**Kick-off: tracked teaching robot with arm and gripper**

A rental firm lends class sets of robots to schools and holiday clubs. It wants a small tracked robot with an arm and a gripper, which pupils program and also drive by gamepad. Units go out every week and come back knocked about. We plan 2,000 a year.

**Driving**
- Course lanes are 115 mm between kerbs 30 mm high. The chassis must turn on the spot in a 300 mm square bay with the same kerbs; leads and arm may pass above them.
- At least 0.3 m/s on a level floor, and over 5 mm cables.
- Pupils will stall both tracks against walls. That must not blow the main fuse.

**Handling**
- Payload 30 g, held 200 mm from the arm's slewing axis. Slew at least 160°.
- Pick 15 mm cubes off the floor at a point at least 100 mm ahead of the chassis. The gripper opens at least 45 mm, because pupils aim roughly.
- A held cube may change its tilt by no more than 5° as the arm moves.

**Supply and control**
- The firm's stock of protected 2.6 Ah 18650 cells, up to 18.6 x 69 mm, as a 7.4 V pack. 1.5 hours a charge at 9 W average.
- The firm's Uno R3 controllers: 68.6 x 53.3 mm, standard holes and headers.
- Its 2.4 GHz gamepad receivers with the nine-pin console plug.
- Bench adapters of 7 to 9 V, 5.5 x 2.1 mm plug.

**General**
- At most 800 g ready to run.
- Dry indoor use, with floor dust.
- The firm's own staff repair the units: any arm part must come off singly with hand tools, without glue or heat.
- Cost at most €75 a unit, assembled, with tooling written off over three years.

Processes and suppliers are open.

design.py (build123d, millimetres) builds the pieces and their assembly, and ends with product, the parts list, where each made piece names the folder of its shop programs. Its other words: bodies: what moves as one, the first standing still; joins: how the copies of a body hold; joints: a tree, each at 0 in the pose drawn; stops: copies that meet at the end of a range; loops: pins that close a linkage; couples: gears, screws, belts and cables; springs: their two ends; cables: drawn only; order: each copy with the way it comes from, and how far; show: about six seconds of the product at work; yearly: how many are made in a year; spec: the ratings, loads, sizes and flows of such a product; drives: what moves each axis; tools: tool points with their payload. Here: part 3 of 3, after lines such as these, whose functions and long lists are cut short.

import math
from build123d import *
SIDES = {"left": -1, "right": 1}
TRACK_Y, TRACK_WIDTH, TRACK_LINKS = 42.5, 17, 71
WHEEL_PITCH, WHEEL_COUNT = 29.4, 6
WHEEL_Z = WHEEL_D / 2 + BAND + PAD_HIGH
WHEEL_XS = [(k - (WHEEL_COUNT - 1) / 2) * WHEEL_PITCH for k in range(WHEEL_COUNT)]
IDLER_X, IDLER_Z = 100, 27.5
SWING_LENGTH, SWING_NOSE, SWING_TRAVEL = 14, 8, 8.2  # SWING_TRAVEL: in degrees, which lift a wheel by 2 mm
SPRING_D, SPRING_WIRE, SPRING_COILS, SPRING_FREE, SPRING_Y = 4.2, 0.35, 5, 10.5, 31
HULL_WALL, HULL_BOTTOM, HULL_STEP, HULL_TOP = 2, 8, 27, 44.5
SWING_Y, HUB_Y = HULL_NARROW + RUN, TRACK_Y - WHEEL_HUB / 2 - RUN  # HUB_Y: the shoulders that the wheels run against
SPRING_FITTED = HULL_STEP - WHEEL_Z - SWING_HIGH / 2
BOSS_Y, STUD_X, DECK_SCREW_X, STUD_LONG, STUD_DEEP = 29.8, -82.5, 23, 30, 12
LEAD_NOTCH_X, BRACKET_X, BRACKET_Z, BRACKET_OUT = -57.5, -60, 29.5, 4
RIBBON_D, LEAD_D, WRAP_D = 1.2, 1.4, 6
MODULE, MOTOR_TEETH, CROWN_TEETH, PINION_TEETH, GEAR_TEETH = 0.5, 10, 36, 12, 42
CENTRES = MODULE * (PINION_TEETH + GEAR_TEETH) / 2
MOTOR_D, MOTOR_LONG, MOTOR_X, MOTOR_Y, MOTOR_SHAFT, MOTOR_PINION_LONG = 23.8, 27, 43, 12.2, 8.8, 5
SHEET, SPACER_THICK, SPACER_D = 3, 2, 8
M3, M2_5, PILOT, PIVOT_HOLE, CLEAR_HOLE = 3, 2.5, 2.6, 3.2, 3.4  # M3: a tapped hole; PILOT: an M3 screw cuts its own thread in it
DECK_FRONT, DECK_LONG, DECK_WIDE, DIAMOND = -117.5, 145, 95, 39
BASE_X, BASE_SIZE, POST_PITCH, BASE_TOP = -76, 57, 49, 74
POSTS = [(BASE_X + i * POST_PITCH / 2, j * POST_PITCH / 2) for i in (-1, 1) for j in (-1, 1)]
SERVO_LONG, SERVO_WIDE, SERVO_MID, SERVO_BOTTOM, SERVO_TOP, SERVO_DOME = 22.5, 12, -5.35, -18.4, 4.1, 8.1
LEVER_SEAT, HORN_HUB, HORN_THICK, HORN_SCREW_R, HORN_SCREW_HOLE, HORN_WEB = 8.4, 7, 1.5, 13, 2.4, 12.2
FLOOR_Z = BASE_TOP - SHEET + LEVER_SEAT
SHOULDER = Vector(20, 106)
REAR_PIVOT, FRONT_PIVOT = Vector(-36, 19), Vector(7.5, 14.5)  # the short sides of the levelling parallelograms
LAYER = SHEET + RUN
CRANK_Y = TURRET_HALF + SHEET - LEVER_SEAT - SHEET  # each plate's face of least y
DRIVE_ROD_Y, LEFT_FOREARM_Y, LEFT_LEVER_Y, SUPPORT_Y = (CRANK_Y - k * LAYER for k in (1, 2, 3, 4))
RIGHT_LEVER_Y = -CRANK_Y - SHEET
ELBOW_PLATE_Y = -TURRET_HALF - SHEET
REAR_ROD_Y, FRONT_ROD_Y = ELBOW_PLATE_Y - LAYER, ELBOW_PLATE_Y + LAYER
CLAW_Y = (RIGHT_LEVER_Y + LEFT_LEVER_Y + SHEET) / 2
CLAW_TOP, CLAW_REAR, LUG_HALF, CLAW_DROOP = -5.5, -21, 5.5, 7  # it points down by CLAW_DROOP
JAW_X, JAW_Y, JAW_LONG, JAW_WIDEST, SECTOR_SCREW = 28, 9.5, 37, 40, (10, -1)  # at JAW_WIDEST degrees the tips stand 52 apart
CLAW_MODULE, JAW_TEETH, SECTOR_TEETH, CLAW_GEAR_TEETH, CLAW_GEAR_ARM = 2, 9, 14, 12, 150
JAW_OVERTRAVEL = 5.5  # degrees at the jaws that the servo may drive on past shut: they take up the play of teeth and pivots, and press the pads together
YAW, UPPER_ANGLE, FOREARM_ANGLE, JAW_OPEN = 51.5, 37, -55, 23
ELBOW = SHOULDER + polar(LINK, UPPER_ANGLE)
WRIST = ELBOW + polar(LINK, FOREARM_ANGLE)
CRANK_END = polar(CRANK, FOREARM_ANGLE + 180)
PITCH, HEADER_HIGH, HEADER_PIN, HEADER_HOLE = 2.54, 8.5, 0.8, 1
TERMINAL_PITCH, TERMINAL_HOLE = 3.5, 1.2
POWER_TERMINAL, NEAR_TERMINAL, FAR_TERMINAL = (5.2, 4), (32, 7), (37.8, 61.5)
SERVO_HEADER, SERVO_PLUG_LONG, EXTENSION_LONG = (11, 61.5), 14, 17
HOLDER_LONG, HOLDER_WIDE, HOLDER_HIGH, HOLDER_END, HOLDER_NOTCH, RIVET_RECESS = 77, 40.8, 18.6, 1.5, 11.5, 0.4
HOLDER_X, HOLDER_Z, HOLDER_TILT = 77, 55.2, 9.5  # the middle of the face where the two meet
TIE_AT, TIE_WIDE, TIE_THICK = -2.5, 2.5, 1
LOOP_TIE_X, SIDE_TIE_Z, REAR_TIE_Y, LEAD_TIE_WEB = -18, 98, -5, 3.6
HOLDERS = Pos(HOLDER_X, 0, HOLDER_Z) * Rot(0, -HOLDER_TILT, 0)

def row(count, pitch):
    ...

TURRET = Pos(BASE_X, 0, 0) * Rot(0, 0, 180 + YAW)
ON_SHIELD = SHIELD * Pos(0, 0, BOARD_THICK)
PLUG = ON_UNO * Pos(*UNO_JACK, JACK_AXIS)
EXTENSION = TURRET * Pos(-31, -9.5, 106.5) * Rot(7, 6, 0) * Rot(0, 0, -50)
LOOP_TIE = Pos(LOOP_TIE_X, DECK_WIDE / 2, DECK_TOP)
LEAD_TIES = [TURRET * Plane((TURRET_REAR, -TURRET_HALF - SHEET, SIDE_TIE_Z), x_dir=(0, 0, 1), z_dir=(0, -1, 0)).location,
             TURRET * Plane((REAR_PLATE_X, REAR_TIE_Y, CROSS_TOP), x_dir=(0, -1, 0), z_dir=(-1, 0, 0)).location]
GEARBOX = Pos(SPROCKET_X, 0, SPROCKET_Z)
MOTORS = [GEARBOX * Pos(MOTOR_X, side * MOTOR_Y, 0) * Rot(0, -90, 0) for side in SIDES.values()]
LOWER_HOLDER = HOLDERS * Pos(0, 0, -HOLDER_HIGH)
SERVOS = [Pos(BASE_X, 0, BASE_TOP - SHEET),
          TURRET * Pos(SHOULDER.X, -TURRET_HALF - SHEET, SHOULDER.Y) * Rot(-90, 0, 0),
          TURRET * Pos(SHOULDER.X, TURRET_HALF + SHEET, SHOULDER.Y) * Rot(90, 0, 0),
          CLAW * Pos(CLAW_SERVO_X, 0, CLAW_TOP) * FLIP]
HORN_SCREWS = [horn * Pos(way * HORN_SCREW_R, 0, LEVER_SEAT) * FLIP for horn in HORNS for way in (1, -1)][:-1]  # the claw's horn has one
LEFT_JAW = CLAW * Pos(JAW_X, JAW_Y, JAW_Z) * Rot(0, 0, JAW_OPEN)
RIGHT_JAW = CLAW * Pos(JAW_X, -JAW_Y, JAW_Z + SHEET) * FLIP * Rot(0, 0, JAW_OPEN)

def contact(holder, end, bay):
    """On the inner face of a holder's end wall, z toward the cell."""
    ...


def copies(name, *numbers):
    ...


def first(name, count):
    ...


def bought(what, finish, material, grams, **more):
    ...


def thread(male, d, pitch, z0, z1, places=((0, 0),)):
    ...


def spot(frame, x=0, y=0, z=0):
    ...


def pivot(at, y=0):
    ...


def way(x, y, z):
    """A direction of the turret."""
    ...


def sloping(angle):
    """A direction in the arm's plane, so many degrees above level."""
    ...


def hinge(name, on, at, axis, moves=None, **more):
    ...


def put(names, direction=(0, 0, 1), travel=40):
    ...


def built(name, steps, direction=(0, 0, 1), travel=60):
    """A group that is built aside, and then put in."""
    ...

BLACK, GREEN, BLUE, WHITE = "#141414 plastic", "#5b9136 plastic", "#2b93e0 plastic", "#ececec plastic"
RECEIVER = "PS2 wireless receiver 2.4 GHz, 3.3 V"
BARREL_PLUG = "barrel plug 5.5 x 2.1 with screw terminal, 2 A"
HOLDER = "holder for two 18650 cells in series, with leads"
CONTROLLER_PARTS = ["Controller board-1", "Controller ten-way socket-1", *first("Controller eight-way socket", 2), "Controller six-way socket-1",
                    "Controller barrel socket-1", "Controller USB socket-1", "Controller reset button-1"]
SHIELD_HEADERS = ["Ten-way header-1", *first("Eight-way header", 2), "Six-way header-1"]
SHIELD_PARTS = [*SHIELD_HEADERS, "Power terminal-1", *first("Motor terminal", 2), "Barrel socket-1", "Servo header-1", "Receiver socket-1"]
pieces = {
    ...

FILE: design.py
    "Servo header": bought("pin header 3 x 4, 2.54 mm, 3 A", BLACK, "PBT-GF30", 0.9),
    "Servo plug": bought("servo lead plug, 3 ways, 3 A", BLACK, "PA6", 0.4),
    "Extension plug": bought("servo lead extension, 3 ways, 3 A: its mated plug and socket", BLACK, "PA6", 0.5),
    "Receiver socket": bought("PS2 controller socket, 9 pins", BLACK, "PBT-GF30", 2.5),
    "Receiver": bought(RECEIVER, "#202020 plastic", "ABS", 15), "Receiver lamp": bought(RECEIVER, "#2fb36b plastic", "PC", 0.1),
    "Barrel plug": bought(BARREL_PLUG, BLACK, "PVC", 4), "Barrel plug terminal": bought(BARREL_PLUG, "#6fd98a plastic", "PA6", 1.5),
    "Cell holder": bought(HOLDER, BLACK, "PP", 8), "Lower cell holder": bought(HOLDER, BLACK, "PP", 9), "Holder contact": bought(HOLDER, "brass", "brass", 0.25),
    "Holder spring": bought(HOLDER, "nickel", "spring steel", 0.3), "Pressed holder spring": bought(HOLDER, "nickel", "spring steel", 0.3),
    "Cell": bought("18650 lithium-ion cell 3.7 V 2.6 Ah, with protection circuit and PTC thermistor", "#1c1c1c plastic", "steel", 46),
    "Cable tie": bought("releasable cable tie 2.5 x 250", "#2a2a2a plastic", "PA6", 0.7, flexible=True),
    **{name: bought("cable tie 2.5 x 100, its tail cut off", "#2a2a2a plastic", "PA6", 0.15, flexible=True) for name in ("Loop tie", "Lead tie")},
}
pieces["Hull"]["threads"] = thread(False, M3, 0.5, HULL_TOP, HULL_TOP - STUD_DEEP - 1, [(STUD_X, side * BOSS_Y) for side in SIDES.values()])
pieces["Base plate"]["threads"] = thread(False, M3, 0.5, 0, SHEET, [(x - BASE_X, y) for x, y in POSTS])

ACROSS, VERTICAL, DOWNWARD = [0, 1, 0], [0, 0, 1], [0, 0, -1]
AHEAD, BEHIND, LEFT, RIGHT = way(1, 0, 0), way(-1, 0, 0), way(0, 1, 0), way(0, -1, 0)
CLAW_UP, CLAW_DOWN = sloping(90 - CLAW_DROOP), sloping(-90 - CLAW_DROOP)
bodies, joints, joins, couples, stops, springs, drives = {"chassis": []}, [], [], [], [], [], []
swing_steps, wheel_steps = [], []

# Track drives and running gear
STAGE, CROWN_STAGE = GEAR_TEETH / PINION_TEETH, CROWN_TEETH / MOTOR_TEETH
for n, (name, side) in enumerate(SIDES.items(), 1):
    bodies |= {f"{name} track": [f"{piece}-{n}" for piece in ("Output shaft", "Output gear", "Sprocket", "Sprocket screw")],
               f"{name} second gear": [f"Second gear-{n}"], f"{name} crown gear": [f"Crown gear-{n}"],
               f"{name} motor": [f"Track motor rotor-{n}", f"Motor pinion-{n}"], f"{name} idler": [f"Idler wheel-{n}"]}
    joints += [*[hinge(f"{name} {body}", "chassis", spot(GEARBOX, k * CENTRES, side * MOTOR_Y), ACROSS) for k, body in enumerate(("track", "second gear", "crown gear"))],
               hinge(f"{name} motor", "chassis", spot(GEARBOX, MOTOR_X, side * MOTOR_Y), [1, 0, 0]),
               hinge(f"{name} idler", "chassis", [IDLER_X, side * TRACK_Y, IDLER_Z], ACROSS)]
    joins += [[f"Output gear-{n}", f"Output shaft-{n}", "press"], [f"Motor pinion-{n}", f"Track motor rotor-{n}", "press"], [f"Idler wheel-{n}", f"Idler axle-{n}", "snap"]]
    couples += [{"follows": f"{name} second gear", "drive": f"{name} track", "ratio": -STAGE, "between": [f"Second gear-{n}", f"Output gear-{n}"]},
                {"follows": f"{name} crown gear", "drive": f"{name} second gear", "ratio": -STAGE, "between": [f"Crown gear-{n}", f"Second gear-{n}"]},
                {"follows": f"{name} motor", "drive": f"{name} crown gear", "ratio": side * CROWN_STAGE, "between": [f"Motor pinion-{n}", f"Crown gear-{n}"]},
                {"follows": f"{name} idler", "drive": f"{name} track", "between": [f"Idler wheel-{n}", f"Sprocket-{n}"], "belt": f"Track-{n}"}]
    drives.append({"joint": f"{name} track", "by": [f"Track motor-{n}", f"Track motor rotor-{n}"], "rated": 0.06, "peak": 0.08, "speed": 1630})
    for k, x in enumerate(WHEEL_XS, 1):
        m, swing, roll = (n - 1) * WHEEL_COUNT + k, f"{name} swing arm {k}", f"{name} road wheel {k}"
        bodies |= {swing: [f"Swing arm-{m}"], roll: [f"Road wheel-{m}"]}
        joints += [hinge(swing, "chassis", [x + SWING_LENGTH, side * SWING_Y, WHEEL_Z], ACROSS, range=[0, SWING_TRAVEL]), hinge(roll, swing, [x, side * TRACK_Y, WHEEL_Z], ACROSS)]
        stops += [{"joint": swing, "at": at, "between": [f"Swing arm-{m}", "Hull-1"]} for at in (0, SWING_TRAVEL)]
        springs.append({"copy": f"Suspension spring-{m}", "from": ["chassis", [x, side * SPRING_Y, HULL_STEP]], "to": [swing, [x, side * SPRING_Y, HULL_STEP - SPRING_FITTED]]})
        couples.append({"follows": roll, "drive": f"{name} track", "between": [f"Road wheel-{m}", f"Sprocket-{n}"], "belt": f"Track-{n}"})
        joins.append([f"Road wheel-{m}", f"Swing arm-{m}", "snap"])
        swing_steps += built(swing, [put(f"Swing arm-{m}"), put(f"Suspension spring-{m}", travel=10)], (0, side, 0), 20)
    own = range((n - 1) * WHEEL_COUNT + 1, n * WHEEL_COUNT + 1)
    wheel_steps += [put(copies("Swing arm screw", *own), (0, side, 0), 20), put([*copies("Road wheel", *own), f"Idler wheel-{n}"], (0, side, 0), 20),
                    put(f"Sprocket-{n}", (0, side, 0), 20), put(f"Sprocket screw-{n}", (0, side, 0), 20),
                    {"put": [f"Track-{n}"], "in_place": "wound"}]


HORN_COPIES = [*first("Servo horn", 3), "Claw horn-1"]


def horn_screws(n):
    return first("Horn screw", len(HORN_SCREWS))[2 * n - 2:2 * n]


def horn_set(n):
    """What turns with a servo's shaft."""
    return [f"Servo output-{n}", HORN_COPIES[n - 1], f"Spline screw-{n}", *horn_screws(n)]


def clamp_steps(n, holder, axis):
    """A servo goes into its plate from behind, and its collar is screwed on."""
    back = [-v for v in axis]
    return [put(holder), put([f"Servo-{n}", f"Servo output-{n}"], back), put(f"Servo collar-{n}", back), put(copies("Collar screw", 2 * n - 1, 2 * n), back)]


def horn_steps(n, lever, axis, *fittings):
    """A horn is screwed to its lever, and then to the servo's shaft."""
    steps = [put(lever), *fittings, put(HORN_COPIES[n - 1], axis, 10), put(horn_screws(n), [-v for v in axis], 10)]
    return [*built(f"horn {n}", steps, axis, 20), put(f"Spline screw-{n}", axis, 20)]


# Arm
bodies |= {
    "turret": [*horn_set(1), "Turret floor-1", "Left side plate-1", "Right side plate-1", "Front plate-1", "Rear plate-1", "Inner support-1", *first("Slot screw", 4),
               *first("Slot nut", 4), *copies("Servo", 2, 3), *copies("Servo collar", 2, 3), *copies("Collar screw", 3, 4, 5, 6), *copies("Pivot screw", 6, 7),
               *first("Turret glide", 2), *first("Lead tie", 2), "Extension plug-1"],
    "upper arm": [*horn_set(2), "Right upper lever-1", "Left upper lever-1", "Upper arm web-1", *copies("Slot screw", 5, 6), *copies("Slot nut", 5, 6),
                  "Pivot screw-3", "Elbow screw-1", "Spacer-1"],
    "crank": [*horn_set(3), "Elbow crank-1"],
    "drive rod": ["Drive rod-1", "Pivot screw-1"],
    "forearm": ["Left forearm lever-1", "Right forearm lever-1", "Forearm brace-1", "Pivot screw-2"],
    "rear rod": ["Levelling rod-1"],
    "elbow plate": ["Elbow plate-1", *copies("Pivot screw", 4, 5)],
    "front rod": ["Levelling rod-2"],
    "claw": ["Claw plate-1", "Claw collar-1", *first("Claw screw", 4), "Left wrist lug-1", "Right wrist lug-1", "Servo-4", *first("Wrist screw", 2),
             "Middle pivot screw-1", "Spacer-2"],
    "claw gear": [*horn_set(4), "Claw gear-1"],
    "left jaw": ["Left jaw-1", "Toothed sector-1", *first("Sector washer", 2), "Sector screw-1", "Long pivot screw-1", "Spacer-3"],
    "right jaw": ["Right jaw-1", "Middle pivot screw-2", "Spacer-4"],
}
CLAW_RATIO = CLAW_GEAR_TEETH / SECTOR_TEETH

# Shoulder and elbow each have their whole range; the controller's program must leave out the few pairs of angles at which links meet
joints += [
    hinge("base", "chassis", [BASE_X, 0, FLOOR_Z], VERTICAL, "turret", range=[-90 - YAW, 90 - YAW]),
    hinge("shoulder", "turret", pivot(SHOULDER, RIGHT_LEVER_Y), RIGHT, "upper arm", range=[-UPPER_ANGLE, 100 - UPPER_ANGLE]),
    hinge("elbow", "turret", pivot(SHOULDER, CRANK_Y), RIGHT, "crank", range=[-85 - FOREARM_ANGLE, 5 - FOREARM_ANGLE]),
    hinge("forearm", "upper arm", pivot(ELBOW, CLAW_Y), RIGHT),
    hinge("drive rod", "crank", pivot(SHOULDER + CRANK_END, CRANK_Y), RIGHT),
    hinge("elbow plate", "upper arm", pivot(ELBOW, ELBOW_PLATE_Y), RIGHT),
    hinge("rear rod", "turret", pivot(SHOULDER + REAR_PIVOT, REAR_ROD_Y), RIGHT),
    hinge("front rod", "elbow plate", pivot(ELBOW + FRONT_PIVOT, FRONT_ROD_Y), RIGHT),
    hinge("wrist", "forearm", pivot(WRIST, CLAW_Y), RIGHT, "claw"),
    hinge("claw", "claw", spot(SERVOS[3], z=LEVER_SEAT), CLAW_DOWN, "claw gear", range=[-(JAW_OPEN + JAW_OVERTRAVEL) / CLAW_RATIO, (JAW_WIDEST - JAW_OPEN) / CLAW_RATIO]),
    hinge("left jaw", "claw", spot(LEFT_JAW), CLAW_UP),
    hinge("right jaw", "claw", spot(RIGHT_JAW), CLAW_UP),
]
couples += [{"follows": "left jaw", "drive": "claw", "ratio": CLAW_RATIO, "between": ["Toothed sector-1", "Claw gear-1"]},
            {"follows": "right jaw", "drive": "left jaw", "ratio": -1, "between": ["Right jaw-1", "Left jaw-1"]}]
drives += [{"joint": joint, "by": [f"Servo-{n}", f"Servo output-{n}"], "rated": 0.12, "peak": 0.18, "speed": 500} for n, joint in enumerate(("base", "shoulder", "elbow", "claw"), 1)]
joins += [*[[copy, f"Servo output-{n}", "press"] for n, copy in enumerate(HORN_COPIES, 1)],  # a spline, pushed on by hand and held by its screw
          *[[glide, "Turret floor-1", "press"] for glide in first("Turret glide", 2)],
          *[[part, "Motor shield-1", "solder"] for part in SHIELD_PARTS],
          *[[header, socket, "press"] for header, socket in zip(SHIELD_HEADERS, CONTROLLER_PARTS[1:])],
          *[[plug, "Servo header-1", "press"] for plug in first("Servo plug", 4)],
          ["Receiver-1", "Receiver socket-1", "press"], ["Barrel plug-1", "Controller barrel socket-1", "press"],
          *[["Cable tie-1", tied, "tie"] for tied in ("Lower cell holder-1", "Cell holder-1")],
          ["Loop tie-1", "Deck-1", "tie"], ["Lead tie-1", "Right side plate-1", "tie"], ["Lead tie-2", "Rear plate-1", "tie"]]

ALONG_UPPER, OFF_UPPER, OFF_FOREARM = (sloping(angle) for angle in (UPPER_ANGLE, UPPER_ANGLE + 90, FOREARM_ANGLE + 90))
OFF_HOLDER = spot(Rot(0, -HOLDER_TILT, 0), z=1)
order = [
    put("Hull-1"), *[put(f"{piece}-{n}", (0, side, 0), 20) for n, side in enumerate(SIDES.values(), 1) for piece in ("Idler axle", "Idler screw")],
    put("Side bracket-1", (0, -1, 0), 15), put("Bracket screw-1", (0, -1, 0), 15), put("Gearbox shell-1"),
    *built("gear train", [put(first("Gear pin", 2)), *[step for n, side in enumerate(SIDES.values(), 1) for step in (
        put(f"Crown gear-{n}", (0, side, 0), 25), put(f"Second gear-{n}", (0, side, 0), 25),
        *built(f"output {n}", [put(f"Output shaft-{n}"), put(f"Output gear-{n}", (0, -side, 0), 20)], (0, side, 0), 25),
        *built(f"motor {n}", [put([f"Track motor-{n}", f"Track motor rotor-{n}"]), put(f"Motor pinion-{n}", (-1, 0, 0), 10)], (1, 0, 0), 15))]]),
    put("Gearbox shell-2"), put(first("Gearbox screw", 3)), *swing_steps, *wheel_steps, put(first("Stud", 2)),
    # The posts are turned into the base plate's threads before their nuts are tightened on the deck
    *built("deck", [put("Deck-1"), put(first("Post screw", 4), DOWNWARD), put([*first("Post nut", 4), *first("Standoff", 3), "Clamp strip-1"]),
                    put(first("Standoff screw", 3), DOWNWARD),
                    *built("base", clamp_steps(1, "Base plate-1", VERTICAL))]),
    put(first("Deck screw", 2)), *[{"put": [f"{piece}-{n}"], "path": [[0, 0, 14], [0, 20 * side, 0]]} for piece in ("Washer", "Stud nut") for n, side in enumerate(SIDES.values(), 1)],
    *horn_steps(1, "Turret floor-1", VERTICAL, put(first("Turret glide", 2), DOWNWARD, 10)),
    put("Inner support-1"), put("Front plate-1", AHEAD), put("Rear plate-1", BEHIND), put(first("Slot nut", 2), AHEAD, 10), put(copies("Slot nut", 3, 4), BEHIND, 10),
    *built("right side", [*clamp_steps(2, "Right side plate-1", LEFT), *horn_steps(2, "Right upper lever-1", LEFT)], RIGHT, 40), put(copies("Slot screw", 1, 3), RIGHT),
    put("Upper arm web-1", LEFT), put(copies("Slot nut", 5, 6), OFF_UPPER, 10), put("Slot screw-5", RIGHT),
    put("Left upper lever-1", LEFT), put(["Slot screw-6", "Pivot screw-6"], LEFT),
    {"group": "left side", "steps": [*clamp_steps(3, "Left side plate-1", RIGHT), *horn_steps(3, "Elbow crank-1", RIGHT)]},
    {"put": ["@left side"], "path": [way(0, LAYER, 0), [0, 0, 80]]}, put(copies("Slot screw", 2, 4), LEFT),
    *built("forearm and claw", [
        put("Claw collar-1"), put(["Servo-4", "Servo output-4"], CLAW_DOWN), put("Left wrist lug-1", LEFT), put("Right wrist lug-1", RIGHT),
        put("Claw plate-1", CLAW_DOWN), put(first("Claw screw", 4), CLAW_UP),
        put(copies("Spacer", 3, 4), CLAW_DOWN, 10), put("Right jaw-1", CLAW_DOWN, 15),
        *built("driven jaw", [put("Left jaw-1"), put(first("Sector washer", 2), CLAW_DOWN, 10), put("Toothed sector-1", CLAW_DOWN, 10), put("Sector screw-1", CLAW_DOWN, 15)], CLAW_DOWN, 15),
        put(["Long pivot screw-1", "Middle pivot screw-2"], CLAW_UP), *horn_steps(4, "Claw gear-1", CLAW_DOWN),
        put("Right forearm lever-1", RIGHT), put("Wrist screw-2", RIGHT), put("Forearm brace-1", LEFT), put("Left forearm lever-1", LEFT), put("Wrist screw-1", LEFT)], ALONG_UPPER),
    put("Pivot screw-3", LEFT), put("Spacer-1", RIGHT), put("Elbow plate-1", RIGHT), put("Elbow screw-1", RIGHT),
    put("Levelling rod-1", RIGHT), put(copies("Pivot screw", 4, 7), RIGHT),
    put("Spacer-2", RIGHT), put("Levelling rod-2", OFF_FOREARM), put("Pivot screw-5", LEFT), put("Middle pivot screw-1", RIGHT),
    put("Drive rod-1", OFF_UPPER), put(copies("Pivot screw", 1, 2), LEFT),
    put(CONTROLLER_PARTS), put(first("Board screw", 3)), *built("shield", [put("Motor shield-1"), put(SHIELD_PARTS)], travel=30),
    *[put(plug) for plug in first("Servo plug", 4)], put("Extension plug-1"), put(["Receiver-1", "Receiver lamp-1"]), put(["Barrel plug-1", "Barrel plug terminal-1"], (0, -1, 0), 20),
    put(["Lower cell holder-1", *first("Holder contact", 4), *first("Pressed holder spring", 2)], OFF_HOLDER), put(first("Cell", 2), OFF_HOLDER),
    put(["Cell holder-1", *copies("Holder contact", 5, 6, 7, 8), *first("Holder spring", 2)], OFF_HOLDER), {"put": ["Cable tie-1"], "in_place": "tied"},
    {"put": ["Loop tie-1", *first("Lead tie", 2)], "in_place": "tied"},
]


def on(body, frame, *points):
    """Points of a cable that stay with one body."""
    return [(body, (frame * Pos(*point)).position) for point in points]


def fixed(*points):
    return on("chassis", Location(), *points)


def under_tie(body, tie, web, bundle):
    """Where a bundle enters and leaves a tie, lying flat on the plate."""
    return [(*point, Plane(tie).z_dir) for point in on(body, tie, *[(x, -web / 2, bundle / 2) for x in (-TIE_WIDE, TIE_WIDE)])]


def course(route):
    """A plane at each point of a route: z along the cable, x carried on without twist, or square to a face that the point names."""
    runs = [(b[1] - a[1]) / (b[1] - a[1]).length ** 2 for a, b in zip(route, route[1:])]
    side, planes = Plane((0, 0, 0), z_dir=runs[0]).x_dir, []
    for (body, point, *face), before, after in zip(route, runs[:1] + runs, runs + runs[-1:]):
        heading = (before + after).normalized()
        if face:
            side = face[0] * math.copysign(1, face[0].dot(side))
            heading = (heading - side * heading.dot(side)).normalized()
        side = (side - heading * side.dot(heading)).normalized()
        planes.append((body, Plane(point, side, heading)))
    return planes


def wire(d, colour, route, shift=0):
    return {"d": d, "finish": f"{colour} plastic",
            "through": [[body, spot(plane.location, y=shift), [round(v, 3) for v in plane.z_dir]] for body, plane in course(route)]}


def ribbon(route):
    """A servo's lead: earth, 5 V and signal, side by side."""
    return [wire(RIBBON_D, colour, route, shift) for colour, shift in zip((BROWN, RED, ORANGE), row(3, RIBBON_D))]


def plug_top(n):
    """Where the nth servo lead leaves its plug on the shield."""
    return on("chassis", ON_SHIELD * Pos(*SERVO_HEADER) * Pos(row(4, PITCH)[n - 1], 0, 2.5 + SERVO_PLUG_LONG), (0, 0, 0), (0, 0, 3))


def from_header(n):
    """The lead of a servo on the turret or the arm, from its plug down to the deck and through the spiral wrap."""
    return plug_top(n) + [(body, plane.from_local_coords((row(3, RIBBON_D)[4 - n], 0)), plane.x_dir) for body, plane in course(DROP + WRAP)]


def wrap_turns():
    """The spiral wrap lies closed up to its bend, and opens there into single turns."""
    turns = [[(body, a + (b - a) * t) for t in (0.1, 0.9)] for (body, a), (_, b) in zip(WRAP_END, WRAP_END[1:])]
    return [wire(WRAP_D, COAL, route) for route in (LOOP + WRAP_END[:1], *turns)]


def into_servo(n, body):
    return on(body, SERVOS[n - 1] * Pos(SERVO_MID + SERVO_LONG / 2, 0, SERVO_BOTTOM + 3.4), (1.5, 0, 0), (0, 0, 0))


def into_terminal(block, ways, k):
    return on("chassis", block * Pos(row(ways, TERMINAL_PITCH)[k], 0, 2.6), (0, -5, 0), (0, 0.5, 0))


def motor_lead(n, pole, onward, k):
    """From a motor's tag over the gearbox, and on to the far motor terminal."""
    side = list(SIDES.values())[n - 1]
    tag = MOTORS[n - 1] * Pos(6.5, pole * side * 4.5, -MOTOR_LONG - 3.5)
    start = tag.position
    return [*on("chassis", tag, (0, 0, 0), (0, 0, -1)), *fixed((start.X + 6, start.Y, 35), (start.X, start.Y, 40.2), (start.X - 7, start.Y, 40.8), *onward),
            *into_terminal(ON_SHIELD * Pos(*FAR_TERMINAL, 0) * Rot(0, 0, 180), 5, k)]


def under_deck(pole):
    """A lead of the left motor, pinched in the hull's notch and drawn tight along the deck's underside to its edge."""
    x, z = LEAD_NOTCH_X - pole * LEAD_D / 2, HULL_TOP - LEAD_D / 2
    return [(x + 9, pole * 0.9 - 15, 42.4), (x + 1.5, -21, z), (x, -28, z), (x, -36, z), (x, -DECK_WIDE / 2, z)]


def from_holder(holder, bay, end=-1):
    return on("chassis", contact(holder, end, bay) * Pos(0, 0, -HOLDER_END - 0.15), (0, 0, 0), (0, 0, -1))


def into_plug(x):
    return on("chassis", PLUG * Pos(x, -22, -1), (0, -8, 0), (0, -2.5, 0))


RED, ORANGE, BROWN, COAL = "#e0201c", "#ff8a1e", "#96261a", "#161616"
# The turret's three leads drop slack from their plugs to the tie on the deck, which takes all pull off the plugs
DROP = fixed((-19.5, 29.5, 97), (-17, 35.5, 98.5), (-17, 41, 92), (-22, 43.5, 76), (-29, 44.5, 60), (-27.5, 44.5, 52.5))
# From there the wrap rises behind the receiver in a service loop, which pays out behind the rear levelling rod as the turret slews to the right
LOOP = [*under_tie("chassis", LOOP_TIE, WRAP_D, WRAP_D), *fixed((-3, 46, 51.5), (8, 53, 57), (12, 64, 69), (8, 71, 85), (-1, 70, 102), (-12, 64, 115), (-27, 57, 126))]
# The wrap is 183 long, and its end stands on the leads, two of which are tied to the turret below it. At the right end of the slew it arches over the receiver,
# and each lead still has 25 or more to spare. Loop and end change their shape as the turret slews, but are drawn stiff
WRAP_END = on("turret", TURRET, (-64, -3, 134.5), (-60, -8, 138.5), (-56, -12, 142), (-50, -15.5, 144), (-43.5, -16.5, 143), (-38.5, -13.5, 139), (-35.5, -7.5, 134))
WRAP = LOOP + WRAP_END
SIDE_TIE, REAR_TIE = (under_tie("turret", tie, LEAD_TIE_WEB, RIBBON_D)[::-1] for tie in LEAD_TIES)
POWER_BLOCK = ON_SHIELD * Pos(*POWER_TERMINAL, 0)

# Rails. VM, 7.4 V, 5 A fused: the two cells in the lower holder, by its red and black leads to the shield's power terminal, the fuse and the switch.
# A 7 to 9 V adapter in the shield's barrel socket cuts the cells off, and feeds the same fuse through a diode; the cells cannot reach the socket's pin.
# On the adapter the tracks' braking energy goes into a 1500 W suppressor across VM, which holds the rail under the bridges' 11 V.
# 5 V, 3 A: the shield's step-down converter, for the four servos (0.25 A each at work, 0.7 A at stall). VIN, at least 7.5 V, 0.2 A: from VM through a step-up converter and the
# stacking header to the controller; cells in the upper holder are its reserve, by the barrel plug. 5 V logic, 30 mA, and 3.3 V, 20 mA: the controller's regulators.
# Track motors (0.54 A at rated torque): one DRV8411 bridge each (4 A peak, 0.4 ohm), whose shunt limits stall and reversal to 0.7 A,
# on the far motor terminal, by a red and a black lead of 0.35 mm2. The controller's timers chop them at 31 kHz: the left on D9 and D10, the right on D3 and D11.
# Base, shoulder, elbow and claw servo, each with its potentiometer inside: outputs 0, 1, 14 and 15 of the PCA9685 at 50 Hz, by a three-wire lead to the servo header.
# The claw's lead has an extension, which runs in the wrap. Receiver: pins D7, D8, D12, D13 and 3.3 V, through its socket.
# The shield's switch cuts all drives.
cables = [
    *ribbon([*plug_top(1), *fixed((-30, 24.5, 95.5), (-33, 19, 92), (-36.5, 12, 81), (-38, 5, 70), (-43, 1, 60), (-56, 0, 56)), *into_servo(1, "chassis")]),
    *ribbon([*from_header(2), *on("turret", TURRET, (-31, -10, 130), (-28, -16, 126), (-26.5, -21, 116), (-24, -27.5, 106)), *SIDE_TIE,
             *on("turret", TURRET, (-18, -30.5, 90), (-3, -39, 86), (18, -42, 84), (28, -45, 90), (31.5, -42.5, 100.5)), *into_servo(2, "turret")]),
    *ribbon([*from_header(3), *on("turret", TURRET, (-29, 7, 125), (-28, 22, 117), (-23, 38, 108), (-14, 46, 106.5), (10, 47.5, 109), (23, 47.5, 114), (31.5, 44.5, 112)), *into_servo(3, "turret")]),
    *ribbon([*from_header(4), *on("turret", EXTENSION, (0, 0, EXTENSION_LONG + 2), (0, 0, EXTENSION_LONG))]),
    *ribbon([*on("turret", EXTENSION, (0, 0, 0), (0, 0, -2)), *on("turret", TURRET, (-30, -13, 98), (-24, -13, 93)), *REAR_TIE,
             *on("turret", TURRET, (-23, 3, 94), (-28, 4, 103), (-25, 3, 116), (-13, 4, 125.5), (1, 2, 133)),
             *on("upper arm", TURRET, (23, -2, 142), (48, -3, 149), (75, -5, 153.5)), *on("forearm", TURRET, (92, -6, 153.5), (110, -7, 149), (125, -9, 139)),
             *on("claw", TURRET, (139, -9, 126.5), (147, -8, 113), (147, -6.5, 102)), *into_servo(4, "claw")]),
    *wrap_turns(),
    wire(LEAD_D, RED, motor_lead(1, -1, [*under_deck(-1), (-55, -51.5, 48), (-49, -50, 56), (-46.5, -42, 65), (-47, -28, 68), (-46, 0, 67), (-42, 29, 68), (-30, 37, 65), (-15, 39, 65), (-6, 41, 72)], 4)),
    wire(LEAD_D, COAL, motor_lead(1, 1, [*under_deck(1), (-57.5, -51.5, 48), (-53, -48, 56), (-50, -41, 65), (-48.7, -28, 68), (-47.7, 0, 67), (-43.5, 30, 68), (-30, 38.5, 64), (-14, 41, 63.5), (-3, 42.5, 72)], 3)),
    # The right motor's leads rise through the deck's cut-out and run under the controller
    wire(LEAD_D, RED, motor_lead(2, -1, [(-45, 3, 41.5), (-49, 4, 46), (-45, 9, 50.5), (-26, 16, 51), (-6, 26, 51), (2, 37, 56), (6, 42, 68)], 1)),
    wire(LEAD_D, COAL, motor_lead(2, 1, [(-47, 10, 41.5), (-52, 7, 46), (-46, 11, 50.5), (-26, 14, 51), (-3, 24, 51), (5, 37, 56), (9.5, 42, 68)], 0)),
    wire(LEAD_D, RED, [*from_holder(LOWER_HOLDER, -1), *fixed((34.5, -15, 41), (37, -23, 46), (42, -31, 49.5), (39, -40, 51.5), (31, -46, 53), (12, -54, 51.5), (-4, -56, 53), (-19, -51, 62), (-26.5, -43, 71.5)),
                       *into_terminal(POWER_BLOCK, 2, 1)]),
    wire(LEAD_D, COAL, [*from_holder(LOWER_HOLDER, 1), *fixed((33, 2, 39.5), (31.5, -14, 42), (33, -26, 48), (36, -42, 50.5), (31, -55, 50.5), (18, -64, 50.5), (-1, -63, 59), (-18, -55, 65), (-29.5, -44, 71.5)),
                        *into_terminal(POWER_BLOCK, 2, 0)]),
    wire(LEAD_D, RED, [*from_holder(HOLDERS, -1), *fixed((31, -14, 56), (25, -27, 53), (14, -38, 50), (-1, -46, 49), (-10, -52, 49), (-15.5, -59, 51), (-13, -66, 60), (-2, -73, 65), (9.5, -73, 65)), *into_plug(2.5)]),
    wire(LEAD_D, COAL, [*from_holder(HOLDERS, 1), *fixed((30, 4, 55), (22, -16, 51), (8, -24, 50), (-4, -40, 50), (-14, -49, 50.5), (-18, -57, 56), (-13, -65, 64), (-3, -71, 67.5), (5.5, -71, 66)), *into_plug(-2.5)]),
    # The link behind each holder that puts its two bays in series
    *[wire(0.8, COAL, [*from_holder(holder, -1, 1), *from_holder(holder, 1, 1)[::-1]]) for holder in (LOWER_HOLDER, HOLDERS)],
]

product = {
    "name": "Tracked hobby robot with a four-servo linkage arm and gripper",
    "yearly": 2000,
    "pieces": pieces, "bodies": bodies, "joins": joins, "joints": joints, "stops": stops, "couples": couples, "springs": springs, "drives": drives,
    "loops": [{"between": ["drive rod", "forearm"], "at": pivot(ELBOW + CRANK_END, DRIVE_ROD_Y), "axis": RIGHT},
              {"between": ["rear rod", "elbow plate"], "at": pivot(ELBOW + REAR_PIVOT, ELBOW_PLATE_Y), "axis": RIGHT},
              {"between": ["front rod", "claw"], "at": pivot(WRIST + FRONT_PIVOT, RIGHT_LEVER_Y), "axis": RIGHT}],
    "tools": [{"on": "Left jaw-1", "at": spot(LEFT_JAW, JAW_LONG - 5, 1 - JAW_Y, SHEET / 2), "payload_kg": 0.03}],
    "cables": cables, "order": order,
    "show": [{"move": {"left track": -540, "right track": -540, "base": -YAW}, "seconds": 1.5},
             {"move": {"shoulder": -25, "elbow": -10, "claw": 18}, "seconds": 1},
             {"move": {"claw": -26}, "seconds": 0.6},
             {"move": {"shoulder": 40, "elbow": 35}, "seconds": 1.1},
             {"move": {"base": 85 - YAW, "left track": -360, "right track": -720}, "seconds": 1.2},
             {"move": {"shoulder": 5, "elbow": 0}, "seconds": 0.8},
             {"move": {"claw": 10}, "seconds": 0.4}],
    "spec": {"grams": 700, "volts": 7.4, "watts": 9, "run_hours": 1.5},
}
